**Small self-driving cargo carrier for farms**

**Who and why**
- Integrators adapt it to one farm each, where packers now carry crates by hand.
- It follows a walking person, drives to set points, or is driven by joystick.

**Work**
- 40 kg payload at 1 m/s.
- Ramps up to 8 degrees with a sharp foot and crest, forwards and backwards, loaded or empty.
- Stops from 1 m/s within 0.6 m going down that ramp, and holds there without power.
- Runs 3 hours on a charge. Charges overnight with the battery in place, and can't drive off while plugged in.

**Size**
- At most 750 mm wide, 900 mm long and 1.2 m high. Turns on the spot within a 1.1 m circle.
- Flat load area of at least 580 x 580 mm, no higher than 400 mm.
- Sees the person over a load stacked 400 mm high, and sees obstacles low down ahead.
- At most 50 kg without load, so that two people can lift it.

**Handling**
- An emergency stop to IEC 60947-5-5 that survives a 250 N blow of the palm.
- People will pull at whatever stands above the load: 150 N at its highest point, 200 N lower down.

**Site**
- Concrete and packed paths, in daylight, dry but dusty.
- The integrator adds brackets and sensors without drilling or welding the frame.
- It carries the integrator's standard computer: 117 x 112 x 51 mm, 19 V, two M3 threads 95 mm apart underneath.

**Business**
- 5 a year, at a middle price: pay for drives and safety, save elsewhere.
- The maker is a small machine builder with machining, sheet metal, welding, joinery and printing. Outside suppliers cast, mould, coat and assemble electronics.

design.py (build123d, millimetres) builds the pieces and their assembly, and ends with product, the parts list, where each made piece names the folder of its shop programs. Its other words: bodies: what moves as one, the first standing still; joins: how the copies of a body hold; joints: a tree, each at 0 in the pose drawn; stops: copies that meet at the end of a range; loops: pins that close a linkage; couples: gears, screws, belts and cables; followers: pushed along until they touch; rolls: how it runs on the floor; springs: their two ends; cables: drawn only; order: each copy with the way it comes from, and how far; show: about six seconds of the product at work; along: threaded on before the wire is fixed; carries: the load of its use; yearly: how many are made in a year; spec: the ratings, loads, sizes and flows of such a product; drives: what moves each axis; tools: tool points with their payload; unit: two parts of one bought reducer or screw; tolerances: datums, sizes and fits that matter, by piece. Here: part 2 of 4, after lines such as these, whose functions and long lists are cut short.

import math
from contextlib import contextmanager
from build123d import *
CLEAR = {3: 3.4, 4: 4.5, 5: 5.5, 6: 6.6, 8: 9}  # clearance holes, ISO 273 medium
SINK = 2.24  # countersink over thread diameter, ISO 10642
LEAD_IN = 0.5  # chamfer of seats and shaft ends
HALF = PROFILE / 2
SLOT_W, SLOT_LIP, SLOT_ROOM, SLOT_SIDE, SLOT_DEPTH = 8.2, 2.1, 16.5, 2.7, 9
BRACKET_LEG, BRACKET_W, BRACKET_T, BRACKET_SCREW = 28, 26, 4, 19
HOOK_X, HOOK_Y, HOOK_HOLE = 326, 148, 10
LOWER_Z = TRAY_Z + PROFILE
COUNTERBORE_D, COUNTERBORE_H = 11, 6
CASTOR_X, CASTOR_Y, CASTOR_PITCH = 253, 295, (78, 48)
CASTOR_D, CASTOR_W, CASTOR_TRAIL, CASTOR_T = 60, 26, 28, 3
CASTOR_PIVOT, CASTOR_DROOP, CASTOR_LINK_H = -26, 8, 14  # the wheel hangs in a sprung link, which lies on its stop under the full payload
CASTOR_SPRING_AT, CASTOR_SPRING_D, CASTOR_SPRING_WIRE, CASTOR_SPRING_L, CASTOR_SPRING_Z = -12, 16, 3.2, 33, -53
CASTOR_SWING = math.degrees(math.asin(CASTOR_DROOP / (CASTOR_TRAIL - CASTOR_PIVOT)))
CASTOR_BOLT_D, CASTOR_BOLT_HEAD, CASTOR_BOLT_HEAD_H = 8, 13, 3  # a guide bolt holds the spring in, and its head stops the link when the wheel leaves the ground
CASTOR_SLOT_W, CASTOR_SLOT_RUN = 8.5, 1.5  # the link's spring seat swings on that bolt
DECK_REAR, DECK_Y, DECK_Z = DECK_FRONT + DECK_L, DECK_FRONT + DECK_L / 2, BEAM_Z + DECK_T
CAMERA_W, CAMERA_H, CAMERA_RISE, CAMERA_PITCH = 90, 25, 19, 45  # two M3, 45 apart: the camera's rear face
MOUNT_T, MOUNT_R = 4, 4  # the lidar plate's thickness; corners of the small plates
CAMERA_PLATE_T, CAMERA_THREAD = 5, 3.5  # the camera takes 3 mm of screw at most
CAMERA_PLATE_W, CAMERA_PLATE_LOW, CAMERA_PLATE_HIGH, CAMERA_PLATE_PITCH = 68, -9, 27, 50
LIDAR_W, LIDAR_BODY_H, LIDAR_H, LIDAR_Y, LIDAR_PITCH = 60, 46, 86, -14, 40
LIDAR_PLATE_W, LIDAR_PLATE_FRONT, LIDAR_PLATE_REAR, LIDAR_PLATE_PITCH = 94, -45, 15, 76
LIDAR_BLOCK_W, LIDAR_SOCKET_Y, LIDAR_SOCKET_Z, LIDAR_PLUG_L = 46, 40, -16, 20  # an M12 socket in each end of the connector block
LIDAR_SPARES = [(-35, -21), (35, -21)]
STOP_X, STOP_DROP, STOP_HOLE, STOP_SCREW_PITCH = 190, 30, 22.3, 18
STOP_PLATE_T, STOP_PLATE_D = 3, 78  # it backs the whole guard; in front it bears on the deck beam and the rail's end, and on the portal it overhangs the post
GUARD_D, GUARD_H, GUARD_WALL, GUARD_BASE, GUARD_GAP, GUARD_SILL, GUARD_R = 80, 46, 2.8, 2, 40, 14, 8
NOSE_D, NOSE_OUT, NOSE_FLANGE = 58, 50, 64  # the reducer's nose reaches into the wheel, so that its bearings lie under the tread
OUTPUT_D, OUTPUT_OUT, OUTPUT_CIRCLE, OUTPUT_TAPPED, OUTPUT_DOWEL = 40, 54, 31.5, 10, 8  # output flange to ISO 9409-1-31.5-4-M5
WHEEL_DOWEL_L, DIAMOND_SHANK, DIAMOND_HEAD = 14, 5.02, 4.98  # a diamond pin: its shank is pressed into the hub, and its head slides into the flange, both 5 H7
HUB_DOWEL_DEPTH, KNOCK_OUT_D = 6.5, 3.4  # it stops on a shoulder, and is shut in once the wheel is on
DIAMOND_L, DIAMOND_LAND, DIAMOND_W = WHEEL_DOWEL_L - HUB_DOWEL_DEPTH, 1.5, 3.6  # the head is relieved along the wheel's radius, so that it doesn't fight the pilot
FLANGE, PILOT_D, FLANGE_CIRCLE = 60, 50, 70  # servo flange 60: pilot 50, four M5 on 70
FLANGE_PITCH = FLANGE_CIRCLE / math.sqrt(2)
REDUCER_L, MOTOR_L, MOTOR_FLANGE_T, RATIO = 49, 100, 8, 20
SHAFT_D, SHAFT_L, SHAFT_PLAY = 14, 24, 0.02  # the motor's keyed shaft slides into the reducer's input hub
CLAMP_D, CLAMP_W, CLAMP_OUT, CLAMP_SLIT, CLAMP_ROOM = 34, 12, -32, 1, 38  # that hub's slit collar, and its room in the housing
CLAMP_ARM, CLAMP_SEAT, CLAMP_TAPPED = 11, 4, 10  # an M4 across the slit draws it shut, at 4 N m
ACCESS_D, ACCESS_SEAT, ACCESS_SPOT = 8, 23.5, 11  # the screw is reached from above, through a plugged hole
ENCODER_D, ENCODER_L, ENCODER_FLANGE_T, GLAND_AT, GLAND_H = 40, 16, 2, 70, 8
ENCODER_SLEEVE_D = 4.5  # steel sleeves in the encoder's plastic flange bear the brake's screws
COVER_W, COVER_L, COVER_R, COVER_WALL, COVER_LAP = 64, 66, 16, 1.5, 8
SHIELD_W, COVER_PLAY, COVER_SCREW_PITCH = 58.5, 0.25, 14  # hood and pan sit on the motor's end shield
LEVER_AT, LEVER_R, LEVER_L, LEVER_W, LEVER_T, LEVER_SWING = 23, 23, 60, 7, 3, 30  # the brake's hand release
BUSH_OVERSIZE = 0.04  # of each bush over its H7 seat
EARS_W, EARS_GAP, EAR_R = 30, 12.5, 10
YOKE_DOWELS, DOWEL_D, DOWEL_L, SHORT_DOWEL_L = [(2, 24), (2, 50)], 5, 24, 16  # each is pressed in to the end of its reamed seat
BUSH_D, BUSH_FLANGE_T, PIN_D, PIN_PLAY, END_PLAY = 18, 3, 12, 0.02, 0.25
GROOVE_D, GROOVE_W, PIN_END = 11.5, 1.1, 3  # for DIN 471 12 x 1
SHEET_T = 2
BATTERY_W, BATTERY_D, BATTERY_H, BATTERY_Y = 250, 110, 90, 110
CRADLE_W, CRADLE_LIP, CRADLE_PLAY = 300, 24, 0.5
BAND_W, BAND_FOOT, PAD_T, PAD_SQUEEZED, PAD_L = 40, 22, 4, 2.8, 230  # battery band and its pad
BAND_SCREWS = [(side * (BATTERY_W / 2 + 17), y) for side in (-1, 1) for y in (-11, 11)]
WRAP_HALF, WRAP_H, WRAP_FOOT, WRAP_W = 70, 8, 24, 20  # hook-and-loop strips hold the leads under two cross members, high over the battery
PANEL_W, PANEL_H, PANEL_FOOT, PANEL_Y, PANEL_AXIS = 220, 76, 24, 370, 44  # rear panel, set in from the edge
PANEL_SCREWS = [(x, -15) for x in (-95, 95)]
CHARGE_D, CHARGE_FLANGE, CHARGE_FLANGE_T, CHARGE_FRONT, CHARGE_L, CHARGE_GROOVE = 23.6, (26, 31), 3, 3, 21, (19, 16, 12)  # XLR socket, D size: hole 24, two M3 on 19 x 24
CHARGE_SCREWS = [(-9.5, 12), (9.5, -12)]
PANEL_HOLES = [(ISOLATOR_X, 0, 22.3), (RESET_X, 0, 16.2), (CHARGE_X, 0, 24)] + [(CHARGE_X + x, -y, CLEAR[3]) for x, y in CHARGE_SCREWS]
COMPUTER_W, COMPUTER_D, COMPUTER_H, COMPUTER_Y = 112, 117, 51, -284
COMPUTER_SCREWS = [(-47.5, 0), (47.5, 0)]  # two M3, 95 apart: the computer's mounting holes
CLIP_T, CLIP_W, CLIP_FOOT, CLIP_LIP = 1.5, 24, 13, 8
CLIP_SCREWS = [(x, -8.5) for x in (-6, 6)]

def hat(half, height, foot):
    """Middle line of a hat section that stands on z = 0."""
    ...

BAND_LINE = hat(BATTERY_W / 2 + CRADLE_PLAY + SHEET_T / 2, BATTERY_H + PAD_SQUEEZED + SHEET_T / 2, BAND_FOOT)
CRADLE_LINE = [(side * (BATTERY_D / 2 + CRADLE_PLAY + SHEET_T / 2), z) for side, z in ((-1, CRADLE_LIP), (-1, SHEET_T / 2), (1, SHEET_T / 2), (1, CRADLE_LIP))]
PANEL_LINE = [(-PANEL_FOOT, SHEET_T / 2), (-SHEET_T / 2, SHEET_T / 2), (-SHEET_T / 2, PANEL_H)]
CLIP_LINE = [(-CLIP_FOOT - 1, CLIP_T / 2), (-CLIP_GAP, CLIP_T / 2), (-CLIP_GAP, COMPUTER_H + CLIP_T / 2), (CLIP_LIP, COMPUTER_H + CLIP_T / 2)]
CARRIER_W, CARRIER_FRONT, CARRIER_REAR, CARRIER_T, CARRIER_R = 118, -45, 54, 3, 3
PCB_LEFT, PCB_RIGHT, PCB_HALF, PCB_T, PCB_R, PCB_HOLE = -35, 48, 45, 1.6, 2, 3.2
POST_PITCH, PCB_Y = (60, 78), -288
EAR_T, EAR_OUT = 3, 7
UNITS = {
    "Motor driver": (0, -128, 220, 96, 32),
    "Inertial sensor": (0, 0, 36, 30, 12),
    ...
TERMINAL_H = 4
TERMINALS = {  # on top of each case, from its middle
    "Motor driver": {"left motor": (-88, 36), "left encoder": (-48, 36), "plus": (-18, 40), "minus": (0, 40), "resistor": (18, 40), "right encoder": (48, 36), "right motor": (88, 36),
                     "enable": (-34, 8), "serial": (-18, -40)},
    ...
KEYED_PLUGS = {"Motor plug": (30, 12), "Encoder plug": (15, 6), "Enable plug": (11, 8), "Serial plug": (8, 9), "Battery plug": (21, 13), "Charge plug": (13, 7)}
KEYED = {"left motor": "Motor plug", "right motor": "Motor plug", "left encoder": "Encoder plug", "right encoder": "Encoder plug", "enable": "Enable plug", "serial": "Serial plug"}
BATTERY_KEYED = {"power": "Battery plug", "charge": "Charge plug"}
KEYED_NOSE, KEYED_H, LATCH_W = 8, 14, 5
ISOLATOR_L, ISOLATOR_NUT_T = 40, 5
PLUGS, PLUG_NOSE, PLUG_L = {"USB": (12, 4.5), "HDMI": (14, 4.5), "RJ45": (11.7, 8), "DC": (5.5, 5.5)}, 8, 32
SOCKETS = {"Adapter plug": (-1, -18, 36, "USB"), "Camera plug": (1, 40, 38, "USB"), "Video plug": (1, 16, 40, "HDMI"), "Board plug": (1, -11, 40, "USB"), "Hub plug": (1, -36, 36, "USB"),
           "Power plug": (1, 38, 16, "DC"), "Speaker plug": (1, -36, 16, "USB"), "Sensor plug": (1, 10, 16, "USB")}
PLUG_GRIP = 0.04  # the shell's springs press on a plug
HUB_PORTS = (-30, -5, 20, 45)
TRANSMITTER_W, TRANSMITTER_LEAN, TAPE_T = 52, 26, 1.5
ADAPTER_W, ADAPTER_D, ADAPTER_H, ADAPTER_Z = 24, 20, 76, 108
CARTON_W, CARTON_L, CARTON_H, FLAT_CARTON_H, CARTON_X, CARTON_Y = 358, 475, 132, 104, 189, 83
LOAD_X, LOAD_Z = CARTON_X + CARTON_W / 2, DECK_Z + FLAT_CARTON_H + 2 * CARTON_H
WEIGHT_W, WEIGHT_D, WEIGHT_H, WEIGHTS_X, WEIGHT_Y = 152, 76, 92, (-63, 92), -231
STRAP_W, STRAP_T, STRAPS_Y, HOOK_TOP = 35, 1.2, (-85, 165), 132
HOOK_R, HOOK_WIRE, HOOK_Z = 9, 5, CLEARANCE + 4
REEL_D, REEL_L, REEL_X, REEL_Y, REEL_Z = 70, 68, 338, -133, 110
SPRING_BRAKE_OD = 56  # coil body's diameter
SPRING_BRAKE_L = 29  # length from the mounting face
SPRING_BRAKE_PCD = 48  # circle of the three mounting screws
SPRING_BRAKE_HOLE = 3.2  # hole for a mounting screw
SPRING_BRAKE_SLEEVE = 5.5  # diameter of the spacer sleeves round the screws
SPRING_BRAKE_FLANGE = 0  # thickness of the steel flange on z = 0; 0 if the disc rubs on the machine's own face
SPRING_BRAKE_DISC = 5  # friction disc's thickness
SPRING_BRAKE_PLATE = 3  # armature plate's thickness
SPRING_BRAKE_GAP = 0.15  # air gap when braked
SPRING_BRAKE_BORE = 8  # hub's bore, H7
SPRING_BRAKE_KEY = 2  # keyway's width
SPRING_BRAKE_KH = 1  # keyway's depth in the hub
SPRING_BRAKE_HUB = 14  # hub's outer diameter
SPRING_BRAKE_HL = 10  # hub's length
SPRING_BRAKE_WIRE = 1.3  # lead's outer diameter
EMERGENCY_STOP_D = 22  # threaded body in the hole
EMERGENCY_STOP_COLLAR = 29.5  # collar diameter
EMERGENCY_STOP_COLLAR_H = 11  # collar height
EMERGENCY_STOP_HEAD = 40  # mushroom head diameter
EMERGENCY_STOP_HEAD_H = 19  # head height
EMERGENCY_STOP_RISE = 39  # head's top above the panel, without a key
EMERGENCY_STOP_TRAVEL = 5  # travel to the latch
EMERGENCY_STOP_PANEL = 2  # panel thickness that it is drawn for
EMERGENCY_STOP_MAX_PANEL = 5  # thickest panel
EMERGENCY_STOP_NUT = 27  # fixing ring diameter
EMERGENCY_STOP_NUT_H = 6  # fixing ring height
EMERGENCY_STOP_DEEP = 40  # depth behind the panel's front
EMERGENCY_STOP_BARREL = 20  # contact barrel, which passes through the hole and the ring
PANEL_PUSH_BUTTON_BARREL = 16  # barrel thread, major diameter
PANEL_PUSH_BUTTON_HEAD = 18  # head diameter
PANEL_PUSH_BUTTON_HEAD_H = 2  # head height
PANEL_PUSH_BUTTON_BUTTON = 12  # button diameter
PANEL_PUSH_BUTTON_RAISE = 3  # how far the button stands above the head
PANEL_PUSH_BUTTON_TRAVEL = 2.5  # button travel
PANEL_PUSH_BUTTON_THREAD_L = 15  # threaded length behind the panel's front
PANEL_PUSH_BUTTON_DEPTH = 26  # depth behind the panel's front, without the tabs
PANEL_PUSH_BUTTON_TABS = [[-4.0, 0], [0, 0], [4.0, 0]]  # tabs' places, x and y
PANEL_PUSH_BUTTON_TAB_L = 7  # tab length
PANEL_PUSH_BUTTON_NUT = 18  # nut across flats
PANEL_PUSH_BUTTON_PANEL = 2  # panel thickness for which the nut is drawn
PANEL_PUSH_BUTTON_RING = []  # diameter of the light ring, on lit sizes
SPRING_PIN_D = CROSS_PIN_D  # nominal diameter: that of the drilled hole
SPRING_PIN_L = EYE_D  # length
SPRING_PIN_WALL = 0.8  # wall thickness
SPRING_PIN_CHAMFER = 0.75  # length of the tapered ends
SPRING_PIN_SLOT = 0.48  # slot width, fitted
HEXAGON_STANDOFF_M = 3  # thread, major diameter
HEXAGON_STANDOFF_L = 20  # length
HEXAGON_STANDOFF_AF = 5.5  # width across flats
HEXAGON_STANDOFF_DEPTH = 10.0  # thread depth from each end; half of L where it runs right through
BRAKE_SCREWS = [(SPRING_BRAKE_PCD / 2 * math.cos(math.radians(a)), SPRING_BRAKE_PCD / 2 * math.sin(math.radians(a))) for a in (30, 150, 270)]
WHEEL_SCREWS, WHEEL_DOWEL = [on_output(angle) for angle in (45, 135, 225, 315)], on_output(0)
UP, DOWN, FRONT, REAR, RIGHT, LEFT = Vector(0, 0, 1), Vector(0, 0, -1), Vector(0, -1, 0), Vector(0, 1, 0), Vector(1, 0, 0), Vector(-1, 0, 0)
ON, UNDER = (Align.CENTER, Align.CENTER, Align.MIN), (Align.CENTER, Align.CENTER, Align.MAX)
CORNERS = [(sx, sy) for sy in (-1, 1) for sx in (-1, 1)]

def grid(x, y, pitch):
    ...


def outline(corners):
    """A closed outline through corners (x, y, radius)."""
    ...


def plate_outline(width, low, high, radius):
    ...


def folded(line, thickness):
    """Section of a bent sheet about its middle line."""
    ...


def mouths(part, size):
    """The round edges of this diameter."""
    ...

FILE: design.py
def make_camera_plate():
    with BuildPart() as plate:
        extrude(plate_outline(CAMERA_PLATE_W, CAMERA_PLATE_LOW, CAMERA_PLATE_HIGH, MOUNT_R), amount=CAMERA_PLATE_T, dir=UP)
        with GridLocations(CAMERA_PLATE_PITCH, 0, 2, 1):
            Hole(CLEAR[6] / 2)
        with Locations((-CAMERA_PITCH / 2, CAMERA_RISE), (CAMERA_PITCH / 2, CAMERA_RISE)):
            Hole(CLEAR[3] / 2)
    return plate.part


def make_lidar_plate():
    with BuildPart() as plate:
        extrude(plate_outline(LIDAR_PLATE_W, LIDAR_PLATE_FRONT, LIDAR_PLATE_REAR, 2 * MOUNT_R), amount=MOUNT_T, dir=UP)
        with GridLocations(LIDAR_PLATE_PITCH, 0, 2, 1):
            Hole(CLEAR[6] / 2)
        with Locations((-LIDAR_PITCH / 2, 0, MOUNT_T), (LIDAR_PITCH / 2, 0, MOUNT_T)):
            CounterSinkHole(CLEAR[3] / 2, SINK * 3 / 2, counter_sink_angle=90)
        with Locations(*LIDAR_SPARES):
            Hole(CLEAR[3] / 2)
    return plate.part


def make_stop_plate():
    with BuildPart() as plate:
        Cylinder(STOP_PLATE_D / 2, STOP_PLATE_T, align=ON)
        Hole(STOP_HOLE / 2)
        with Locations((-STOP_SCREW_PITCH / 2, STOP_DROP), (STOP_SCREW_PITCH / 2, STOP_DROP)):
            Hole(CLEAR[6] / 2)
    return plate.part


def make_stop_guard():
    with BuildPart() as guard:
        Cylinder(GUARD_D / 2, GUARD_H, align=ON)
        with Locations((0, 0, GUARD_BASE)):
            Cylinder(GUARD_D / 2 - GUARD_WALL, GUARD_H, align=ON, mode=Mode.SUBTRACT)
        with BuildSketch(Plane.YZ):  # both sides are cut down, for the hand
            add(outline([(-GUARD_GAP / 2, GUARD_SILL, GUARD_R), (GUARD_GAP / 2, GUARD_SILL, GUARD_R), (GUARD_GAP / 2, GUARD_H, GUARD_R), (GUARD_D, GUARD_H, 0), (GUARD_D, 2 * GUARD_H, 0),
                         (-GUARD_D, 2 * GUARD_H, 0), (-GUARD_D, GUARD_H, 0), (-GUARD_GAP / 2, GUARD_H, GUARD_R)]))
        extrude(amount=GUARD_D, both=True, mode=Mode.SUBTRACT)
        Hole(STOP_HOLE / 2)
        with Locations((-STOP_SCREW_PITCH / 2, STOP_DROP), (STOP_SCREW_PITCH / 2, STOP_DROP)):  # the screws' heads keep it from turning
            Hole(COUNTERBORE_D / 2)
    return guard.part


def make_computer_clip():
    with BuildPart() as clip:
        extrude(Plane.YZ * folded(CLIP_LINE, CLIP_T), amount=CLIP_W / 2, both=True)
        with Locations(*CLIP_SCREWS):
            Hole(CLEAR[3] / 2)
    return clip.part


def make_board_carrier():
    with BuildPart() as carrier:
        extrude(plate_outline(CARRIER_W, CARRIER_FRONT, CARRIER_REAR, CARRIER_R), amount=CARRIER_T, dir=UP)
        with Locations(*[Location((x, y, 0), (180, 0, 0)) for x, y in grid(0, 0, POST_PITCH)]):
            CounterSinkHole(CLEAR[3] / 2, SINK * 3 / 2, counter_sink_angle=90)
    return carrier.part


def make_interface_board():
    with BuildPart() as board:
        with BuildSketch():
            with Locations(((PCB_LEFT + PCB_RIGHT) / 2, 0)):
                RectangleRounded(PCB_RIGHT - PCB_LEFT, 2 * PCB_HALF, PCB_R)
            with Locations(*grid(0, 0, POST_PITCH)):
                Circle(PCB_HOLE / 2, mode=Mode.SUBTRACT)
        extrude(amount=PCB_T)
    return board.part


def make_battery_cradle():
    with BuildPart() as cradle:
        extrude(Plane.YZ * folded(CRADLE_LINE, SHEET_T), amount=CRADLE_W / 2, both=True)
        with Locations(*BAND_SCREWS):
            Hole(CLEAR[4] / 2)
    return cradle.part


def make_battery_band():
    with BuildPart() as band:
        extrude(Plane.XZ * folded(BAND_LINE, SHEET_T), amount=BAND_W / 2, both=True)
        with Locations(*BAND_SCREWS):
            Hole(CLEAR[4] / 2)
    return band.part


def make_battery_pad():
    with BuildPart() as pad:
        with BuildSketch():
            RectangleRounded(PAD_L, BAND_W, MOUNT_R)
        extrude(amount=PAD_T)
    return pad.part


def make_rear_panel():
    with BuildPart() as panel:
        extrude(Plane.YZ * folded(PANEL_LINE, SHEET_T), amount=PANEL_W / 2, both=True)
        with Locations(*PANEL_SCREWS):
            Hole(CLEAR[4] / 2)
        for x, z, size in PANEL_HOLES:
            with Locations(Location((x, 0, PANEL_AXIS + z), (90, 0, 0))):
                Hole(size / 2)
    return panel.part


# ---------------------------------------------------------------- bought pieces: fasteners


def screw(kind, size, length):
    """ISO 4762 cap, ISO 7380 button or ISO 10642 countersunk screw, with its socket."""
    head_d, head_h, socket = {"cap": ({3: 5.5, 4: 7, 5: 8.5, 6: 10}.get(size), size, {3: 2.5, 4: 3, 5: 4, 6: 5}.get(size)), "button": ({3: 5.7, 5: 9.5, 8: 14}.get(size), 0.55 * size, {3: 2, 5: 3, 8: 5}.get(size)),
                              "countersunk": (SINK * size, 0, {3: 2, 4: 2.5, 5: 3, 6: 4, 8: 5}.get(size))}[kind]
    with BuildPart() as part:
        Cylinder(size / 2, length, align=UNDER)
        if kind == "countersunk":
            Cone(size / 2, head_d / 2, (head_d - size) / 2, align=UNDER)
        elif kind == "button":
            Cone(head_d / 2, head_d / 3, head_h, align=ON)
        else:
            Cylinder(head_d / 2, head_h, align=ON)
        with BuildSketch(Plane.XY.offset(head_h)):
            RegularPolygon(socket / 2, 6, major_radius=False)
        extrude(amount=-0.4 * size, mode=Mode.SUBTRACT)
    return part.part


def make_set_screw():
    with BuildPart() as part:  # ISO 4026 M5 x 10
        Cylinder(2.5, 10, align=UNDER)
        with BuildSketch():
            RegularPolygon(1.25, 6, major_radius=False)
        extrude(amount=-3, mode=Mode.SUBTRACT)
    return part.part


def slot_nut(size):
    """Hammer nut for slot 8; the slot runs along x. Its spring leaf bears on the slot's floor, so that it stays where it is put."""
    with BuildPart() as nut:
        with BuildSketch(Plane.YZ):
            Polygon((-8, 0), (-8, -2.4), (-6.2, -4.2), (6.2, -4.2), (8, -2.4), (8, 0), (3.9, 0), (3.9, 1.6), (-3.9, 1.6), (-3.9, 0), align=None)
            with Locations((-3.6, -4.2), (3.6, -4.2)):
                Rectangle(0.4, SLOT_DEPTH - SLOT_LIP - 4.2, align=(Align.CENTER, Align.MAX))
        extrude(amount=3.9, both=True)
        Hole(size / 2)
    return nut.part


def make_corner_bracket():
    leg, wall = BRACKET_LEG, BRACKET_T
    with BuildPart() as bracket:  # its legs lie along x and z
        with BuildSketch(Plane.XZ):
            with BuildLine():
                Polyline((wall, leg), (0, leg), (0, 0), (leg, 0), (leg, wall))
                RadiusArc((leg, wall), (wall, leg), 2 * leg)
            make_face()
        extrude(amount=BRACKET_W / 2, both=True)
        with Locations((wall, 0, wall)):
            Box(leg, BRACKET_W - 6, leg, align=(Align.MIN, Align.CENTER, Align.MIN), mode=Mode.SUBTRACT)
        for plane in (Plane.XY, Plane((0, 0, 0), x_dir=UP, z_dir=RIGHT)):
            with BuildSketch(plane):
                SlotCenterPoint(((HALF + BRACKET_SCREW) / 2, 0), (BRACKET_SCREW, 0), CLEAR[6])
            extrude(amount=wall, mode=Mode.SUBTRACT)
    return bracket.part


def ring(bore, outside, length):
    with BuildPart() as part:
        Cylinder(outside / 2, length, align=ON)
        Hole(bore / 2)
    return part.part


def dowel(size, length):
    with BuildPart() as pin:
        Cylinder(size / 2, length, align=ON)
        chamfer(pin.edges().filter_by(GeomType.CIRCLE), 0.4)
    return pin.part


def make_wheel_dowel():
    side = [(DIAMOND_LAND / 2, DOWEL_D / 2), (DIAMOND_W / 2, 0), (DIAMOND_LAND / 2, -DOWEL_D / 2)]
    with BuildPart() as pin:
        add(dowel(DIAMOND_HEAD, WHEEL_DOWEL_L))
        with BuildSketch():  # two lands are left of the head
            Polygon(*side, *[(-x, y) for x, y in reversed(side)], align=None)
        extrude(amount=WHEEL_DOWEL_L, dir=UP, mode=Mode.INTERSECT)
        with Locations((0, 0, DIAMOND_L)):
            add(dowel(DIAMOND_SHANK, HUB_DOWEL_DEPTH))
    return pin.part


def make_spring_pin_pin():
    with BuildPart() as pin:
        with Locations((0, 0, -SPRING_PIN_L / 2)):
            Cylinder(SPRING_PIN_D / 2, SPRING_PIN_L)
            chamfer(pin.edges().filter_by(GeomType.CIRCLE), SPRING_PIN_CHAMFER, 0.5 * SPRING_PIN_WALL)
            Cylinder(SPRING_PIN_D / 2 - SPRING_PIN_WALL, SPRING_PIN_L, mode=Mode.SUBTRACT)
        with Locations((0, -SPRING_PIN_D / 2, -SPRING_PIN_L / 2)):
            Box(SPRING_PIN_SLOT, SPRING_PIN_D, SPRING_PIN_L, mode=Mode.SUBTRACT)
    return pin.part


def make_cable_wrap():
    with BuildPart() as wrap:
        extrude(Plane.XZ * folded(hat(WRAP_HALF, WRAP_H, WRAP_FOOT), SHEET_T), amount=WRAP_W / 2, both=True)
    return wrap.part


def hexagon(across, height, bore):
    with BuildPart() as part:
        with BuildSketch():
            RegularPolygon(across / 2, 6, major_radius=False)
            Circle(bore / 2, mode=Mode.SUBTRACT)
        extrude(amount=height)
    return part.part


def lock_nut(size, across, height, overall):
    with BuildPart() as nut:  # ISO 7040
        add(hexagon(across, height, size))
        add(ring(size, 0.94 * across, overall))
    return nut.part


def make_shoulder_screw():
    with BuildPart() as part:  # ISO 7379 8 x 30, M6; the shoulder is h8
        with BuildSketch(Plane.XZ):
            Polygon((0, -11), (3, -11), (3, 0), (3.99, 0), (3.99, EARS_W), (6.5, EARS_W), (6.5, EARS_W + 5.5), (0, EARS_W + 5.5), align=None)
        revolve(axis=Axis.Z)
        with BuildSketch(Plane.XY.offset(EARS_W + 5.5)):
            RegularPolygon(2, 6, major_radius=False)
        extrude(amount=-3.3, mode=Mode.SUBTRACT)
    return part.part


def make_pivot_bush():
    with BuildPart() as bush:
        Cylinder((BUSH_D + BUSH_OVERSIZE) / 2, 12 - BUSH_FLANGE_T, align=UNDER)
        Cylinder(12, BUSH_FLANGE_T, align=ON)
        Hole(PIN_D / 2 + 0.01)
    return bush.part


def make_circlip():
    with BuildPart() as clip:
        with BuildSketch():
            with Locations((0, 0.4)):
                Circle(7.15)
            with Locations((-3.3, -6.8), (3.3, -6.8)):
                Circle(1.8)
                Circle(0.85, mode=Mode.SUBTRACT)
            Circle(GROOVE_D / 2, mode=Mode.SUBTRACT)
            Rectangle(3.3, 10, align=(Align.CENTER, Align.MAX), mode=Mode.SUBTRACT)
        extrude(amount=1)
    return clip.part


def tie(corners):
    """A cable tie, closed round a bundle with these corners; its head lies at the first."""
    with BuildPart() as part:
        with BuildSketch():
            inside = Polygon(*corners, align=None)
            offset(amount=1.2)
            add(inside, mode=Mode.SUBTRACT)
        extrude(amount=1.8, both=True)
        with Locations((*corners[0], 0)):
            Box(4.6, 6.4, 6.2, align=(Align.MIN, Align.MIN, Align.CENTER))
    return part.part


def make_cable_tie():
    return tie([(HALF, -HALF), (HALF, HALF), (-HALF, HALF), (-HALF - 5.5, -6), (-HALF - 5.5, -12), (-HALF, -HALF)])


def make_coil_tie():
    return tie([(8, 10), (-8, 10), (-8, -10), (8, -10)])


def make_adapter_tie():
    return tie([(HALF, -HALF), (HALF, HALF), (-HALF, HALF), (-HALF - ADAPTER_W, HALF), (-HALF - ADAPTER_W, HALF - ADAPTER_D), (-HALF, -HALF)])


# ---------------------------------------------------------------- bought pieces: castor and drive unit


def make_castor_plate():
    with BuildPart() as plate:
        with BuildSketch():
            RectangleRounded(CASTOR_PITCH[0] + 17, CASTOR_PITCH[1] + 16, 6)
            with GridLocations(*CASTOR_PITCH, 2, 2):
                Circle(CLEAR[6] / 2, mode=Mode.SUBTRACT)
        extrude(amount=-CASTOR_T)
        Cylinder(25, 8, align=UNDER)  # upper ball race
        Cylinder(5, 15, align=UNDER)  # king pin
        with Locations((0, 0, -14.6)):
            Cylinder(8, 1.6, align=UNDER)
    return plate.part


def make_castor_fork():
    axle, inside = CASTOR_D / 2 - LOWER_Z, CASTOR_W + 2 + 2 * CASTOR_T + 0.4
    droop, rim = math.radians(CASTOR_SWING), CASTOR_SPRING_AT + CASTOR_BOLT_HEAD / 2 - CASTOR_PIVOT
    stop = axle + (CASTOR_SPRING_Z - CASTOR_T - axle) / math.cos(droop) - rim * math.tan(droop)  # the link's seat lies on the head's rim at full droop
    with BuildPart() as fork:
        with BuildSketch(Plane.XZ):
            add(outline([(-24, -11.4, 0), (CASTOR_PIVOT - 9, axle - 8, 6), (CASTOR_PIVOT + 8, axle - 8, 6), (-6, axle + CASTOR_LINK_H / 2, 0), (14, axle + CASTOR_LINK_H / 2, 0), (18, -11.4, 0)]))
        extrude(amount=inside / 2 + CASTOR_T, both=True)
        with Locations((0, 0, -14.4)):
            Box(100, inside, 60, align=UNDER, mode=Mode.SUBTRACT)
        with Locations((0, 0, -8.1)):  # lower ball race
            Cylinder(26, 6.3, align=UNDER)
        Hole(5.1)
        with Locations((CASTOR_SPRING_AT, 0, CASTOR_SPRING_Z + CASTOR_SPRING_L)):  # spring seat
            Box(CASTOR_SPRING_D + 2, inside, CASTOR_T, align=ON)
        with Locations((CASTOR_SPRING_AT, 0, stop)):  # guide bolt
            Cylinder(CASTOR_BOLT_D / 2, CASTOR_SPRING_Z + CASTOR_SPRING_L - stop, align=ON)
            Cylinder(CASTOR_BOLT_HEAD / 2, CASTOR_BOLT_HEAD_H, align=UNDER)
        with Locations(*[(9, side * (inside - CASTOR_T) / 2, axle + CASTOR_LINK_H / 2) for side in (-1, 1)]):  # the link's stops
            Box(10, CASTOR_T, CASTOR_T, align=ON)
        with Locations(Location((CASTOR_PIVOT, 0, axle), (90, 0, 0))):
            Cylinder(3, inside + 2 * CASTOR_T + 4)
    return fork.part


def make_castor_link():
    axle, inside = CASTOR_D / 2 - LOWER_Z, CASTOR_W + 2
    with BuildPart() as link:
        with BuildSketch(Plane.XZ):
            SlotCenterPoint(((CASTOR_PIVOT + CASTOR_TRAIL) / 2, axle), (CASTOR_TRAIL, axle), CASTOR_LINK_H)
            with Locations((CASTOR_PIVOT, axle)):
                Circle(3.05, mode=Mode.SUBTRACT)
        extrude(amount=inside / 2 + CASTOR_T, both=True)
        Box(200, inside, 200, mode=Mode.SUBTRACT)
        with Locations((CASTOR_SPRING_AT, 0, CASTOR_SPRING_Z)):  # spring seat
            Box(CASTOR_SPRING_D + 2, inside + 2 * CASTOR_T, CASTOR_T, align=UNDER)
        with BuildSketch(Plane.XY.offset(CASTOR_SPRING_Z)):  # slot for the guide bolt
            with Locations((CASTOR_SPRING_AT + CASTOR_SLOT_RUN / 2, 0)):
                SlotCenterToCenter(CASTOR_SLOT_RUN, CASTOR_SLOT_W)
        extrude(amount=-CASTOR_T, mode=Mode.SUBTRACT)
        with Locations(Location((CASTOR_TRAIL, 0, axle), (90, 0, 0))):
            Cylinder(4, CASTOR_W + 14)
    return link.part


def make_castor_wheel():
    with BuildPart() as wheel:
        Cylinder(CASTOR_D / 2, CASTOR_W)
        fillet(wheel.edges().filter_by(GeomType.CIRCLE), 4)
        Cylinder(9, CASTOR_W + 1.6)
        Hole(4.05)
    return wheel.part


def flange_holes(size):
    with BuildSketch() as holes:
        with GridLocations(FLANGE_PITCH, FLANGE_PITCH, 2, 2):
            Circle(size / 2)
    return holes.sketch


def on_clamp(height):
    """A place on the axis of the input hub's clamp screw, this far above the slit."""
    return Location((-CLAMP_ARM, height, CLAMP_OUT), (-90, 0, 0))


def make_reducer_housing():
    room = CLAMP_OUT + CLAMP_W / 2 + CLAMP_SLIT
    with BuildPart() as housing:
        for top, width in ((0, NOSE_FLANGE), (11 - REDUCER_L, FLANGE)):
            with BuildSketch(Plane.XY.offset(top)):
                RectangleRounded(width, width, 4)
                add(flange_holes(5), mode=Mode.SUBTRACT)
            extrude(amount=-11)
        Cylinder(NOSE_D / 2, REDUCER_L, align=UNDER)  # ring gear
        Cylinder(NOSE_D / 2 - 0.01, NOSE_OUT, align=ON)
        chamfer(housing.edges().group_by(Axis.Z)[-1], 2 * LEAD_IN)
        with BuildSketch(Plane.XZ):  # room for both stages, the bearings and the input hub; the motor's register
            Polygon((0, NOSE_OUT), (OUTPUT_D / 2 + 0.05, NOSE_OUT), (OUTPUT_D / 2 + 0.05, NOSE_OUT - 4), (22, NOSE_OUT - 4), (22, -22), (11.05, -22), (11.05, room), (CLAMP_ROOM / 2, room),
                    (CLAMP_ROOM / 2, 4 - REDUCER_L), (PILOT_D / 2, 4 - REDUCER_L), (PILOT_D / 2, -REDUCER_L), (0, -REDUCER_L), align=None)
        revolve(axis=Axis.Z, mode=Mode.SUBTRACT)
        with Locations(on_clamp(0)):
            Cylinder(ACCESS_D / 2, ACCESS_SEAT, align=ON, mode=Mode.SUBTRACT)
        with Locations(on_clamp(ACCESS_SEAT)):
            Cylinder(ACCESS_SPOT / 2, NOSE_D, align=ON, mode=Mode.SUBTRACT)
    return housing.part


def make_reducer_plug():
    with BuildPart() as cap:
        Cylinder(ACCESS_D / 2 + 0.1, ACCESS_D / 2, align=UNDER)
        chamfer(cap.edges().group_by(Axis.Z)[0], LEAD_IN)
        Cylinder(ACCESS_D / 2 + 1, 3, align=ON)
    return cap.part


def make_reducer_output():
    flange = OUTPUT_D / 2 - 0.01
    with BuildPart() as part:
        with BuildSketch(Plane.XZ):  # planet carrier and output flange
            Polygon((0, -21), (21.5, -21), (21.5, NOSE_OUT - 4.1), (flange, NOSE_OUT - 4.1), (flange, OUTPUT_OUT - LEAD_IN), (flange - LEAD_IN, OUTPUT_OUT), (0, OUTPUT_OUT), align=None)
        revolve(axis=Axis.Z)
        with Locations(*[(x, y, OUTPUT_OUT) for x, y in WHEEL_SCREWS]):
            Hole(5 / 2, OUTPUT_TAPPED)
        with Locations((*WHEEL_DOWEL, OUTPUT_OUT)):
            CounterSinkHole(DOWEL_D / 2, DOWEL_D / 2 + LEAD_IN, OUTPUT_DOWEL, 90)
    return part.part


def make_reducer_input():
    with BuildPart() as hub:  # sun gear's hub, keyed to the motor's shaft and clamped on it
        with Locations((0, 0, -21.1)):
            Cylinder(11, REDUCER_L - 25.1, align=UNDER)
        with Locations((0, 0, CLAMP_OUT)):
            Cylinder(CLAMP_D / 2, CLAMP_W)
        with Locations((0, 0, SHAFT_L + 1 - REDUCER_L)):
            Cylinder(SHAFT_D / 2, REDUCER_L, align=UNDER, mode=Mode.SUBTRACT)
            chamfer(mouths(hub, SHAFT_D).sort_by(Axis.Z)[0], LEAD_IN)
            Box(9.3, 5, REDUCER_L, align=(Align.MIN, Align.CENTER, Align.MAX), mode=Mode.SUBTRACT)
        with Locations((0, 0, CLAMP_OUT + CLAMP_W / 2)):  # slit along the bore and half way across it, so that the collar can close
            Box(CLAMP_D, CLAMP_SLIT, REDUCER_L, align=(Align.MAX, Align.CENTER, Align.MAX), mode=Mode.SUBTRACT)
            Box(CLAMP_D, CLAMP_D, CLAMP_SLIT, align=(Align.MAX, Align.CENTER, Align.MIN), mode=Mode.SUBTRACT)
        with Locations(on_clamp(0)):
            Cylinder(CLEAR[4] / 2, CLAMP_SEAT, align=ON, mode=Mode.SUBTRACT)
            Cylinder(4 / 2, CLAMP_D, align=UNDER, mode=Mode.SUBTRACT)
        with Locations(on_clamp(CLAMP_SEAT)):
            Cylinder(ACCESS_D / 2, CLAMP_D, align=ON, mode=Mode.SUBTRACT)
    return hub.part


def make_motor_stator():
    with BuildPart() as stator:  # its flange's face lies at z = 0
        with BuildSketch():
            RectangleRounded(FLANGE, FLANGE, 4)
            add(flange_holes(CLEAR[5]), mode=Mode.SUBTRACT)
        extrude(amount=-MOTOR_FLANGE_T)
        with BuildSketch() as body:
            Rectangle(FLANGE, FLANGE)
            chamfer(body.vertices(), 18)
        extrude(amount=COVER_LAP - MOTOR_L)
        with BuildSketch(Plane.XY.offset(COVER_LAP - MOTOR_L)) as shield:  # steel end shield: the brake's friction face
            Rectangle(SHIELD_W, SHIELD_W)
            chamfer(shield.vertices(), 17)
        extrude(amount=-COVER_LAP)
        Cylinder(PILOT_D / 2 - 0.01, 3, align=ON)
        with Locations(Location((0, FLANGE / 2, -GLAND_AT), (-90, 0, 0))):  # cable gland
            Cylinder(7, GLAND_H, align=ON)
        with BuildSketch(Plane.XZ):  # bearings and air gap
            Polygon((0, 3), (7.05, 3), (7.05, -14), (16.5, -14), (16.5, -80), (4.05, -80), (4.05, -MOTOR_L), (0, -MOTOR_L), align=None)
        revolve(axis=Axis.Z, mode=Mode.SUBTRACT)
        with Locations(*[(x, y, -MOTOR_L) for x, y in BRAKE_SCREWS]):
            Cylinder(1.5, 12, align=ON, mode=Mode.SUBTRACT)
        with Locations(*[Location((sx * COVER_SCREW_PITCH / 2, sy * SHIELD_W / 2, COVER_LAP / 2 - MOTOR_L), (-sy * 90, 0, 0)) for sx, sy in CORNERS]):
            Cylinder(1.5, 8, align=UNDER, mode=Mode.SUBTRACT)
    return stator.part


def make_motor_rotor():
    shaft, tail = (SHAFT_D - SHAFT_PLAY) / 2, -MOTOR_L - SPRING_BRAKE_L - ENCODER_L + 3
    with BuildPart() as rotor:
        with BuildSketch(Plane.XZ):
            Polygon((0, SHAFT_L), (shaft - LEAD_IN, SHAFT_L), (shaft, SHAFT_L - LEAD_IN), (shaft, -14.1), (16, -14.1), (16, -79.9), (4, -79.9), (4, tail), (0, tail), align=None)
        revolve(axis=Axis.Z)
        with Locations((0, 0, 6)):  # keys for the reducer and the brake
            Box(9, 5, 16, align=(Align.MIN, Align.CENTER, Align.MIN))
        with Locations((0, 0, -MOTOR_L - 1)):
            Box(2, 4.8, 8, align=(Align.CENTER, Align.MAX, Align.MAX))
    return rotor.part


def make_encoder_housing():
    with BuildPart() as housing:
        Cylinder(SPRING_BRAKE_OD / 2, ENCODER_FLANGE_T, align=UNDER)
        Cylinder(ENCODER_D / 2, ENCODER_L, align=UNDER)
        with Locations(*BRAKE_SCREWS):
            Hole(ENCODER_SLEEVE_D / 2)
        Cylinder(4.5, ENCODER_FLANGE_T, align=UNDER, mode=Mode.SUBTRACT)
        with Locations((0, 0, -ENCODER_FLANGE_T)):
            Cylinder(16, ENCODER_L - 2 * ENCODER_FLANGE_T, align=UNDER, mode=Mode.SUBTRACT)
    return housing.part

def make_encoder_disc():
    with BuildPart() as disc:
        with Locations((0, 0, -3)):
            Cylinder(6, 8, align=UNDER)
            Cylinder(15, 1, align=UNDER)
        Hole(4)
    return disc.part


# ---------------------------------------------------------------- bought pieces: electrics


def keyed_section(plug_name, grip=0):
    wide, deep = KEYED_PLUGS[plug_name]
    with BuildSketch() as section:
        Rectangle(wide, deep + grip)
        chamfer(section.vertices().group_by(Axis.Y)[-1], 2)
    return section.sketch


def keyed_plug(name):
    wide, deep = KEYED_PLUGS[name]
    with BuildPart() as part:
        extrude(keyed_section(name, PLUG_GRIP), amount=-KEYED_NOSE)
        Box(wide + 2, deep + 2, KEYED_H, align=ON)
        with Locations((0, -deep / 2 - 2, 0)):
            Box(LATCH_W, 2, KEYED_H - 3, align=ON)
    return part.part


def make_charging_socket():
    outer, inner, depth = CHARGE_GROOVE
    with BuildPart() as body:  # the panel's back lies at z = 0
        with BuildSketch():
            RectangleRounded(*CHARGE_FLANGE, 3.5)
            with Locations(*CHARGE_SCREWS):
                Circle(1.5, mode=Mode.SUBTRACT)
        extrude(amount=-CHARGE_FLANGE_T)
        Cylinder(CHARGE_D / 2, CHARGE_L, align=UNDER)
        Cylinder(CHARGE_D / 2, CHARGE_FRONT, align=ON)
        with BuildSketch(Plane.XY.offset(CHARGE_FRONT)):  # groove for the plug's shell, and four sunk contacts
            Circle(outer / 2)
            Circle(inner / 2, mode=Mode.SUBTRACT)
            with PolarLocations(4, 4, angular_range=180, endpoint=True):
                Circle(0.9)
        extrude(amount=-depth, mode=Mode.SUBTRACT)
    return body.part


def make_socket_cap():
    outer, inner, depth = CHARGE_GROOVE
    with BuildPart() as cap:
        Cylinder(outer / 2 + 0.1, depth / 2, align=UNDER)
        Hole(inner / 2 + 0.2)
        Cylinder(CHARGE_D / 2, 2, align=ON)
        with Locations((0, CHARGE_D / 2, 0)):  # tab for the finger
            Box(8, 10, 2, align=ON)
    return cap.part


def make_m12_plug():
    with BuildPart() as part:
        Cylinder(6, PLUG_NOSE - 1, align=UNDER)
        Cylinder(7.5, LIDAR_PLUG_L / 2, align=ON)  # knurled ring
        Cylinder(5.5, LIDAR_PLUG_L, align=ON)
    return part.part


def keyed(unit, lead):
    """The plug that a unit takes for a lead, if it takes one."""
    return {"Motor driver": KEYED, "Battery": BATTERY_KEYED}.get(unit, {}).get(lead)


def cased_unit(name, ribs=0):
    """A case with two screw ears, cooling ribs if it has any, and its terminals and sockets on top."""
    _, _, width, depth, height = UNITS[name]
    with BuildPart() as unit:
        with BuildSketch():
            RectangleRounded(width + 4 * EAR_OUT - 2, min(depth, 24), 3)
            with GridLocations(width + 2 * EAR_OUT, 0, 2, 1):
                Circle(CLEAR[4] / 2, mode=Mode.SUBTRACT)
        extrude(amount=EAR_T)
        with BuildSketch():
            RectangleRounded(width, depth, 2)
        extrude(amount=height)
        if ribs:
            with Locations((0, -8, height)):
                with GridLocations(width / (ribs + 1), 0, ribs, 1):
                    Box(3, depth - 16, 3, align=UNDER, mode=Mode.SUBTRACT)
        for lead, (x, y) in TERMINALS[name].items():
            if keyed(name, lead):
                extrude(Pos(x, y, height) * keyed_section(keyed(name, lead)), amount=-KEYED_NOSE, mode=Mode.SUBTRACT)
            else:
                with Locations((x, y, height - 3)):
                    Cylinder(3.5, TERMINAL_H + 3, align=ON)
    return unit.part


def make_battery():
    with BuildPart() as pack:
        Box(BATTERY_W, BATTERY_D, BATTERY_H, align=ON)
        fillet(pack.edges(), 4)
        for lead, (x, y) in TERMINALS["Battery"].items():
            extrude(Pos(x, y, BATTERY_H) * keyed_section(BATTERY_KEYED[lead]), amount=-KEYED_NOSE, mode=Mode.SUBTRACT)
    return pack.part


def make_computer():
    with BuildPart() as case:
        with BuildSketch():
            RectangleRounded(COMPUTER_W, COMPUTER_D, 9)
        extrude(amount=COMPUTER_H)
        fillet(case.edges().group_by(Axis.Z)[-1], 1.5)
        with Locations(*COMPUTER_SCREWS):
            Cylinder(1.5, 6, align=ON, mode=Mode.SUBTRACT)
        for end in (-1, 1):  # vents
            with Locations((0, end * COMPUTER_D / 2, 25)):
                Box(88, 2, 32, mode=Mode.SUBTRACT)
                with GridLocations(6, 0, 14, 1):
                    Box(3, 6, 28, mode=Mode.SUBTRACT)
        for side, y, z, kind in SOCKETS.values():
            with Locations((side * COMPUTER_W / 2, y, z)):
                Box(2 * PLUG_NOSE, *PLUGS[kind], mode=Mode.SUBTRACT)
    return case.part


def plug(kind):
    """Its nose points down from z = 0; the lead leaves at the top."""
    wide, high = PLUGS[kind]
    with BuildPart() as part:
        Box(wide, high + PLUG_GRIP, PLUG_NOSE, align=UNDER)
        with BuildSketch():
            RectangleRounded(wide + 5, high + 4, 2)
        extrude(amount=PLUG_L - 8)
        Cylinder(3.5, PLUG_L, align=ON)
    return part.part


def make_lidar_body():
    with BuildPart() as body:  # it hangs from z = 0
        with BuildSketch() as plan:
            with BuildLine():
                Polyline((-LIDAR_W / 2, -25), (-LIDAR_W / 2, LIDAR_W / 2), (LIDAR_W / 2, LIDAR_W / 2), (LIDAR_W / 2, -25))
                ThreePointArc((LIDAR_W / 2, -25), (0, -LIDAR_W / 2), (-LIDAR_W / 2, -25))
            make_face()
            fillet(plan.vertices(), 3)
        extrude(amount=-LIDAR_BODY_H)
        with Locations((0, LIDAR_W / 2, -4)):  # connector block
            Box(LIDAR_BLOCK_W, 19, 24, align=(Align.CENTER, Align.MIN, Align.MAX))
        with Locations(*[Location((side * LIDAR_BLOCK_W / 2, LIDAR_SOCKET_Y, LIDAR_SOCKET_Z), (0, side * 90, 0)) for side in (-1, 1)]):
            Cylinder(6, PLUG_NOSE, align=UNDER, mode=Mode.SUBTRACT)
        with Locations(*[Location((x, -LIDAR_W / 2, -30), (90, 0, 0)) for x in (-13, 0, 13)]):  # lamps and key
            Cylinder(1.8, 4, mode=Mode.SUBTRACT)
        with Locations((25, -27, -27)):  # service socket
            Box(12, 6, 11, mode=Mode.SUBTRACT)
        with Locations(*[(side * LIDAR_PITCH / 2, -LIDAR_Y, 0) for side in (-1, 1)]):
            Cylinder(1.5, 6, align=UNDER, mode=Mode.SUBTRACT)
    return body.part


def make_lidar_window():
    with BuildPart() as hood:
        Cone(23, 28, LIDAR_H - LIDAR_BODY_H, align=UNDER)
        fillet(hood.edges().group_by(Axis.Z)[0], 5)
    return hood.part


def make_camera_case():
    with BuildPart() as case:  # its back lies at z = 0
        with BuildSketch():
            SlotOverall(CAMERA_W, CAMERA_H)
        extrude(amount=CAMERA_H)
        fillet(case.edges().group_by(Axis.Z)[-1], 1.5)
        with BuildSketch(Plane.XY.offset(CAMERA_H)):
            SlotOverall(CAMERA_W - 5, CAMERA_H - 5)
        extrude(amount=-2, mode=Mode.SUBTRACT)
        with GridLocations(CAMERA_PITCH, 0, 2, 1):
            Cylinder(1.5, CAMERA_THREAD, align=ON, mode=Mode.SUBTRACT)
    return case.part


def make_camera_window():
    with BuildPart() as front:
        with BuildSketch():
            SlotOverall(CAMERA_W - 5, CAMERA_H - 5)
        extrude(amount=-2)
        for x, size in ((-32, 8), (-11, 12), (18, 8), (33, 7)):  # imagers and projector
            with Locations((x, 0, 0)):
                Cone(size / 4, size / 2, 1.2, align=UNDER, mode=Mode.SUBTRACT)
    return front.part


def make_speaker():
    with BuildPart() as speaker:
        with BuildSketch(Plane.XZ):
            with Locations((0, 24)):
                RectangleRounded(80, 48, 21)
        extrude(amount=16, both=True)
        fillet(speaker.faces().sort_by(Axis.Y)[0].edges(), 3)
    return speaker.part


def make_tape():
    with BuildPart() as tape:
        Box(60, 36, TAPE_T, align=ON)
    return tape.part


def make_usb_hub():
    with BuildPart() as hub:
        Box(22, 118, 20, align=ON)
        fillet(hub.edges().filter_by(Axis.Y).group_by(Axis.Z)[-1], 3)
        with Locations(*[(11, y, 10) for y in HUB_PORTS]):
            Box(2 * PLUG_NOSE, *PLUGS["USB"], mode=Mode.SUBTRACT)
        with Locations(Location((0, -59, 10), (90, 0, 0))):  # power jack
            Cylinder(2, 12, mode=Mode.SUBTRACT)
    return hub.part


def make_joystick_receiver():
    with BuildPart() as receiver:
        Box(PLUGS["USB"][0], PLUGS["USB"][1] + PLUG_GRIP, PLUG_NOSE, align=UNDER)
        Box(16, 8, 12, align=ON)
    return receiver.part


def make_video_transmitter():
    with BuildPart() as unit:
        with Locations(Rot(-TRANSMITTER_LEAN, 0, 0)):
            with Locations((0, 0, 2)):
                Box(TRANSMITTER_W, 14, 90, align=(Align.CENTER, Align.MIN, Align.MIN))
            with Locations((TRANSMITTER_W / 2, 7, 26)):
                Box(2 * PLUG_NOSE, *PLUGS["HDMI"][::-1], mode=Mode.SUBTRACT)
        split(bisect_by=Plane.XY)
        with BuildSketch(Plane.YZ):  # its stand
            Polygon((2, 0), (76, 0), (50, 74), (47, 72), (71.5, 2), (2, 2), align=None)
        extrude(amount=TRANSMITTER_W / 2 - 4, both=True)
    return unit.part


def make_network_adapter():
    with BuildPart() as adapter:
        Box(ADAPTER_W, ADAPTER_D, ADAPTER_H, align=ON)
        fillet(adapter.edges().filter_by(Axis.Z), 2)
        Cylinder(4, 8, align=UNDER)
        with Locations((0, 0, ADAPTER_H)):
            Box(*PLUGS["RJ45"], PLUG_NOSE, align=UNDER, mode=Mode.SUBTRACT)
    return adapter.part


def make_isolator_body():
    with BuildPart() as body:  # the panel's front lies at z = 0
        Cylinder(17, 3, align=ON)
        Cylinder(11, 12, align=UNDER)
        Cylinder(10.5, ISOLATOR_L, align=UNDER)
        with Locations((0, 0, 3)):
            Cylinder(6.1, 8, align=UNDER, mode=Mode.SUBTRACT)
        with Locations((0, 0, -2.9)):  # room for the spindle's collar
            Cylinder(8.1, 2.2, align=UNDER, mode=Mode.SUBTRACT)
    return body.part


def make_isolator_knob():
    with BuildPart() as knob:
        Cylinder(6, 5, align=UNDER)
        Cylinder(6, 3.2, align=ON)
        with Locations((0, 0, -3)):
            Cylinder(8, 2, align=UNDER)
        with BuildSketch(Plane.XY.offset(3.2)):
            SlotOverall(36, 12)
        extrude(amount=7)
    return knob.part


# ---------------------------------------------------------------- bought pieces: catalogue units


def spring_brake_helper(d, low, high):
    """Upright round bars where the three screws pass."""
    with BuildPart() as bars:
        with Locations(*[(SPRING_BRAKE_PCD / 2 * math.cos(math.radians(a)), SPRING_BRAKE_PCD / 2 * math.sin(math.radians(a)), (low + high) / 2) for a in (90, 210, 330)]):
            Cylinder(d / 2, high - low)
    return bars.part


def make_spring_brake_body():
    low = SPRING_BRAKE_FLANGE + SPRING_BRAKE_DISC + SPRING_BRAKE_PLATE + SPRING_BRAKE_GAP
    with BuildPart() as body:
        with Locations((0, 0, (low + SPRING_BRAKE_L) / 2)):
            Cylinder(SPRING_BRAKE_OD / 2, SPRING_BRAKE_L - low)
        chamfer(body.edges().group_by(Axis.Z)[-1], 0.01 * SPRING_BRAKE_OD)
        with Locations((0, 0, SPRING_BRAKE_L)):
            Cylinder(SPRING_BRAKE_PCD * 0.36, 1.6, mode=Mode.SUBTRACT)  # shallow recess on the back
        add(spring_brake_helper(SPRING_BRAKE_SLEEVE, 0, low + 1))
        if SPRING_BRAKE_FLANGE:
            with Locations((0, 0, SPRING_BRAKE_FLANGE / 2)):
                Cylinder(SPRING_BRAKE_OD / 2, SPRING_BRAKE_FLANGE)
        with Locations((0, 0, SPRING_BRAKE_L / 2)):
            Cylinder(SPRING_BRAKE_HUB / 2 + 0.5, SPRING_BRAKE_L, mode=Mode.SUBTRACT)
        add(spring_brake_helper(SPRING_BRAKE_HOLE, 0, SPRING_BRAKE_L), mode=Mode.SUBTRACT)
        with Locations((0, -SPRING_BRAKE_OD / 2, low + 0.3 * (SPRING_BRAKE_L - low))):
            Box(2 * SPRING_BRAKE_WIRE + 1, 6, SPRING_BRAKE_WIRE + 1, mode=Mode.SUBTRACT)  # where the leads come out
        with Locations((0, -LEVER_R, LEVER_AT)):  # the release lever's cam turns here
            Box(16, 12, LEVER_T + 0.2, mode=Mode.SUBTRACT)
            Cylinder(1.55, 2 * LEVER_T + 0.2, mode=Mode.SUBTRACT)
    return body.part


def make_spring_brake_lever():
    with BuildPart() as lever:  # past centre, its cam holds the armature off and opens a switch
        with BuildSketch(Plane.XY.offset(LEVER_AT)):
            SlotCenterPoint((0, -LEVER_R - LEVER_L / 2), (0, -LEVER_R), LEVER_W)
        extrude(amount=LEVER_T / 2, both=True)
        with Locations((0, -LEVER_R, LEVER_AT)):
            Cylinder(1.5, 2 * LEVER_T)
    return lever.part


def make_spring_brake_plate():
    low = SPRING_BRAKE_FLANGE + SPRING_BRAKE_DISC
    with BuildPart() as plate:
        with Locations((0, 0, low + SPRING_BRAKE_PLATE / 2)):
            Cylinder(SPRING_BRAKE_OD / 2 - 0.5, SPRING_BRAKE_PLATE)
            Cylinder(SPRING_BRAKE_HUB / 2 + 0.5, SPRING_BRAKE_PLATE, mode=Mode.SUBTRACT)
        add(spring_brake_helper(SPRING_BRAKE_SLEEVE + 0.4, low, low + SPRING_BRAKE_PLATE), mode=Mode.SUBTRACT)  # it slides on the sleeves
    return plate.part


def make_spring_brake_rotor():
    with BuildPart() as rotor:
        with Locations((0, 0, SPRING_BRAKE_FLANGE + SPRING_BRAKE_DISC / 2)):
            Cylinder((SPRING_BRAKE_PCD - SPRING_BRAKE_SLEEVE) / 2 - 1, SPRING_BRAKE_DISC)
        with Locations((0, 0, SPRING_BRAKE_FLANGE + SPRING_BRAKE_HL / 2)):
            Cylinder(SPRING_BRAKE_HUB / 2, SPRING_BRAKE_HL)
            Cylinder(SPRING_BRAKE_BORE / 2, SPRING_BRAKE_HL, mode=Mode.SUBTRACT)
            Box(SPRING_BRAKE_KEY, SPRING_BRAKE_BORE / 2 + SPRING_BRAKE_KH, SPRING_BRAKE_HL, align=(Align.CENTER, Align.MIN, Align.CENTER), mode=Mode.SUBTRACT)
    return rotor.part


def make_emergency_stop_body():
    with BuildPart() as body:
        Cylinder(EMERGENCY_STOP_COLLAR / 2, EMERGENCY_STOP_COLLAR_H, align=(Align.CENTER, Align.CENTER, Align.MIN))
        fillet(body.edges().group_by(Axis.Z)[-1], 1.2)
        Cylinder(EMERGENCY_STOP_D / 2, EMERGENCY_STOP_MAX_PANEL + EMERGENCY_STOP_NUT_H + 2, rotation=(180, 0, 0), align=(Align.CENTER, Align.CENTER, Align.MIN))
        Cylinder(EMERGENCY_STOP_BARREL / 2, EMERGENCY_STOP_DEEP, align=UNDER)
        with Locations((0, 0, -EMERGENCY_STOP_DEEP)):  # M12 socket
            Cylinder(6, PLUG_NOSE, align=ON, mode=Mode.SUBTRACT)
        with Locations((0, 0, EMERGENCY_STOP_COLLAR_H)):
            Cylinder(0.41 * EMERGENCY_STOP_D + 0.15, 2 * EMERGENCY_STOP_TRAVEL + 2, mode=Mode.SUBTRACT)  # the head's stem slides here
    return body.part


def make_emergency_stop_head():
    with BuildPart() as head:
        with Locations((0, 0, EMERGENCY_STOP_RISE - EMERGENCY_STOP_HEAD_H / 2)):
            Cylinder(EMERGENCY_STOP_HEAD / 2, EMERGENCY_STOP_HEAD_H)
        fillet(head.edges().group_by(Axis.Z)[-1], 0.5 * EMERGENCY_STOP_HEAD_H)
        fillet(head.edges().group_by(Axis.Z)[0], 1.5)
        with Locations((0, 0, EMERGENCY_STOP_COLLAR_H - 0.8)):
            Cylinder(0.41 * EMERGENCY_STOP_D, EMERGENCY_STOP_RISE - EMERGENCY_STOP_COLLAR_H - 2, align=(Align.CENTER, Align.CENTER, Align.MIN))
        with BuildSketch(Plane.XY.offset(EMERGENCY_STOP_RISE)):  # arrows that show the way to turn
            for a in (0, 120, 240):
                SlotArc(CenterArc((0, 0), 0.19 * EMERGENCY_STOP_HEAD, a, 60), 0.035 * EMERGENCY_STOP_HEAD)
                with Locations(Location((0.19 * EMERGENCY_STOP_HEAD * math.cos(math.radians(a)), 0.19 * EMERGENCY_STOP_HEAD * math.sin(math.radians(a)), 0), (0, 0, a + 30))):
                    RegularPolygon(0.07 * EMERGENCY_STOP_HEAD, 3)
        extrude(amount=-0.7, mode=Mode.SUBTRACT)
    return head.part


def make_emergency_stop_nut():
    with BuildPart() as nut:
        with Locations((0, 0, -EMERGENCY_STOP_PANEL - EMERGENCY_STOP_NUT_H / 2)):
            Cylinder(EMERGENCY_STOP_NUT / 2, EMERGENCY_STOP_NUT_H)
            with PolarLocations(EMERGENCY_STOP_NUT / 2, 12):
                Cylinder(0.035 * EMERGENCY_STOP_NUT, EMERGENCY_STOP_NUT_H, mode=Mode.SUBTRACT)
            Cylinder(EMERGENCY_STOP_D / 2, EMERGENCY_STOP_NUT_H, mode=Mode.SUBTRACT)
    return nut.part


def make_panel_push_button_body():
    with BuildPart() as body:
        with Locations((0, 0, PANEL_PUSH_BUTTON_HEAD_H / 2)):
            Cylinder(PANEL_PUSH_BUTTON_HEAD / 2, PANEL_PUSH_BUTTON_HEAD_H)
        chamfer(body.edges().sort_by(Axis.Z)[-1], 0.8)
        with Locations((0, 0, -PANEL_PUSH_BUTTON_THREAD_L / 2)):
            Cylinder(PANEL_PUSH_BUTTON_BARREL / 2, PANEL_PUSH_BUTTON_THREAD_L)
        with Locations((0, 0, -PANEL_PUSH_BUTTON_DEPTH / 2)):
            Cylinder(PANEL_PUSH_BUTTON_BARREL / 2 - 1, PANEL_PUSH_BUTTON_DEPTH)  # plastic switch block
        with Locations(*[(x, y, -PANEL_PUSH_BUTTON_DEPTH - PANEL_PUSH_BUTTON_TAB_L / 2) for x, y in PANEL_PUSH_BUTTON_TABS]):
            Box(0.5, 2.2 if PANEL_PUSH_BUTTON_BARREL < 14 else 2.8, PANEL_PUSH_BUTTON_TAB_L)
        with Locations(*[Location((x, y, -PANEL_PUSH_BUTTON_DEPTH - PANEL_PUSH_BUTTON_TAB_L + 2), (0, 90, 0)) for x, y in PANEL_PUSH_BUTTON_TABS]):
            Cylinder(0.6, 1, mode=Mode.SUBTRACT)
        for ring in PANEL_PUSH_BUTTON_RING:  # light ring round the button
            with Locations((0, 0, PANEL_PUSH_BUTTON_HEAD_H)):
                Cylinder(ring / 2, 0.5, mode=Mode.SUBTRACT)
        with Locations((0, 0, PANEL_PUSH_BUTTON_HEAD_H - 2.6 - PANEL_PUSH_BUTTON_TRAVEL)):
            Cylinder(PANEL_PUSH_BUTTON_BUTTON / 2 + 0.1, 9, align=(Align.CENTER, Align.CENTER, Align.MIN), mode=Mode.SUBTRACT)
    return body.part


def make_panel_push_button_button():
    with BuildPart() as button:
        with Locations((0, 0, PANEL_PUSH_BUTTON_HEAD_H - 2.5)):
            Cylinder(PANEL_PUSH_BUTTON_BUTTON / 2, 2.5 + PANEL_PUSH_BUTTON_RAISE, align=(Align.CENTER, Align.CENTER, Align.MIN))
        fillet(button.edges().sort_by(Axis.Z)[-1], 0.25)
    return button.part


def make_panel_push_button_nut():
    with BuildPart() as nut:
        with BuildSketch(Plane.XY.offset(-PANEL_PUSH_BUTTON_PANEL)):
            RegularPolygon(PANEL_PUSH_BUTTON_NUT / 2, 6, major_radius=False)
            Circle(PANEL_PUSH_BUTTON_BARREL / 2 + 0.04, mode=Mode.SUBTRACT)
        extrude(amount=-3)
    return nut.part


def make_hexagon_standoff_standoff():
    up = (Align.CENTER, Align.CENTER, Align.MIN)
    with BuildPart() as standoff:
        Cylinder(0.59 * HEXAGON_STANDOFF_AF, HEXAGON_STANDOFF_L, align=up)
        chamfer(standoff.edges().filter_by(GeomType.CIRCLE), 0.08 * HEXAGON_STANDOFF_AF)  # turned ends, which cut the hexagon's corners
        with BuildSketch():
            RegularPolygon(HEXAGON_STANDOFF_AF / 2, 6, major_radius=False, rotation=30)
        extrude(amount=HEXAGON_STANDOFF_L, mode=Mode.INTERSECT)
        with Locations((0, 0, 0), (0, 0, HEXAGON_STANDOFF_L - HEXAGON_STANDOFF_DEPTH)):
            Cylinder(HEXAGON_STANDOFF_M / 2, HEXAGON_STANDOFF_DEPTH, align=up, mode=Mode.SUBTRACT)  # threads, at their major diameter
    return standoff.part


# ---------------------------------------------------------------- the test load


def carton(height):
    with BuildPart() as box:
        Box(CARTON_W, CARTON_L, height, align=ON)
        fillet(box.edges(), 3)
        with Locations((0, 0, height)):  # the flaps meet here
            Box(2, CARTON_L, 3, align=UNDER, mode=Mode.SUBTRACT)
    return box.part


def make_test_weight():
    with BuildPart() as weight:  # rectangular 5 kg weight, OIML R 111
        Box(WEIGHT_W, WEIGHT_D, WEIGHT_H, align=ON)
        chamfer(weight.edges().filter_by(Axis.X).group_by(Axis.Z)[-1], 7)
        with BuildSketch(Plane.XZ):
            with Locations((0, WEIGHT_H)):
                RectangleRounded(77, 100, 8)
        extrude(amount=WEIGHT_D, both=True, mode=Mode.SUBTRACT)
        with Locations(Location((0, 0, WEIGHT_H - 13), (0, 90, 0))):
            Cylinder(10, 80)
    return weight.part


def strap(y, ends):
    """Webbing over the cartons at y, and down from their lower edges to the left and the right end."""
    with BuildPart() as webbing:
        with BuildSketch(Plane.XZ.offset(-y)):
            with Locations((0, DECK_Z)):
                Rectangle(2 * (LOAD_X + STRAP_T), LOAD_Z - DECK_Z + STRAP_T, align=(Align.CENTER, Align.MIN))
                Rectangle(2 * LOAD_X, LOAD_Z - DECK_Z, align=(Align.CENTER, Align.MIN), mode=Mode.SUBTRACT)
        extrude(amount=STRAP_W / 2, both=True)
        for side, end in zip((-1, 1), ends):
            top = Vector(side * (LOAD_X + STRAP_T / 2), y, DECK_Z)
            with BuildSketch(Plane(top)):
                Rectangle(STRAP_T, STRAP_W)
            extrude(amount=(end - top).length, dir=end - top)
    return webbing.part


def make_front_strap():
    return strap(STRAPS_Y[0], (Vector(-HOOK_X - HOOK_R, -HOOK_Y, HOOK_TOP), Vector(REEL_X, REEL_Y, REEL_Z + REEL_D / 2)))


def make_rear_strap():
    return strap(STRAPS_Y[1], [Vector(side * (HOOK_X + HOOK_R), HOOK_Y, HOOK_TOP) for side in (-1, 1)])


def hook(top, eye):
    """A wire hook: its tip stands in the tray's hole at the origin, and its shank rises outside the tray's edge."""
    with BuildPart() as part:
        with BuildLine(Plane.XZ):
            Line((0, 6), (0, 0))
            CenterArc((HOOK_R, 0), HOOK_R, 180, 180)
            Line((2 * HOOK_R, 0), (2 * HOOK_R, top - eye * (HOOK_R + HOOK_WIRE / 2)))
            if eye:
                CenterArc((HOOK_R, top - HOOK_R - HOOK_WIRE / 2), HOOK_R, 0, 200)
        with BuildSketch(Plane((0, 0, 6))):
            Circle(HOOK_WIRE / 2)
        sweep()
    return part.part


def make_strap_reel():
    with BuildPart() as reel:
        Cylinder(REEL_D / 2, REEL_L, rotation=(90, 0, 0))
        chamfer(reel.edges().filter_by(GeomType.CIRCLE), 3)
        with Locations((REEL_D / 2 - 6, 0, 8)):  # ratchet handle
            Box(12, REEL_L - 8, 30)
        add(Pos(HOOK_X - REEL_X, -HOOK_Y - REEL_Y, HOOK_Z - REEL_Z) * hook(REEL_Z - HOOK_Z, False))
    return reel.part


def make_reel_button():
    with BuildPart() as button:
        Cylinder(7, 5, align=ON)
        fillet(button.edges().group_by(Axis.Z)[-1], 2)
    return button.part


# ---------------------------------------------------------------- assembly, in its order

PLACES, BODIES, JOINS, JOINTS, ORDER, RAILS = {}, {"frame": []}, [], [], [], []
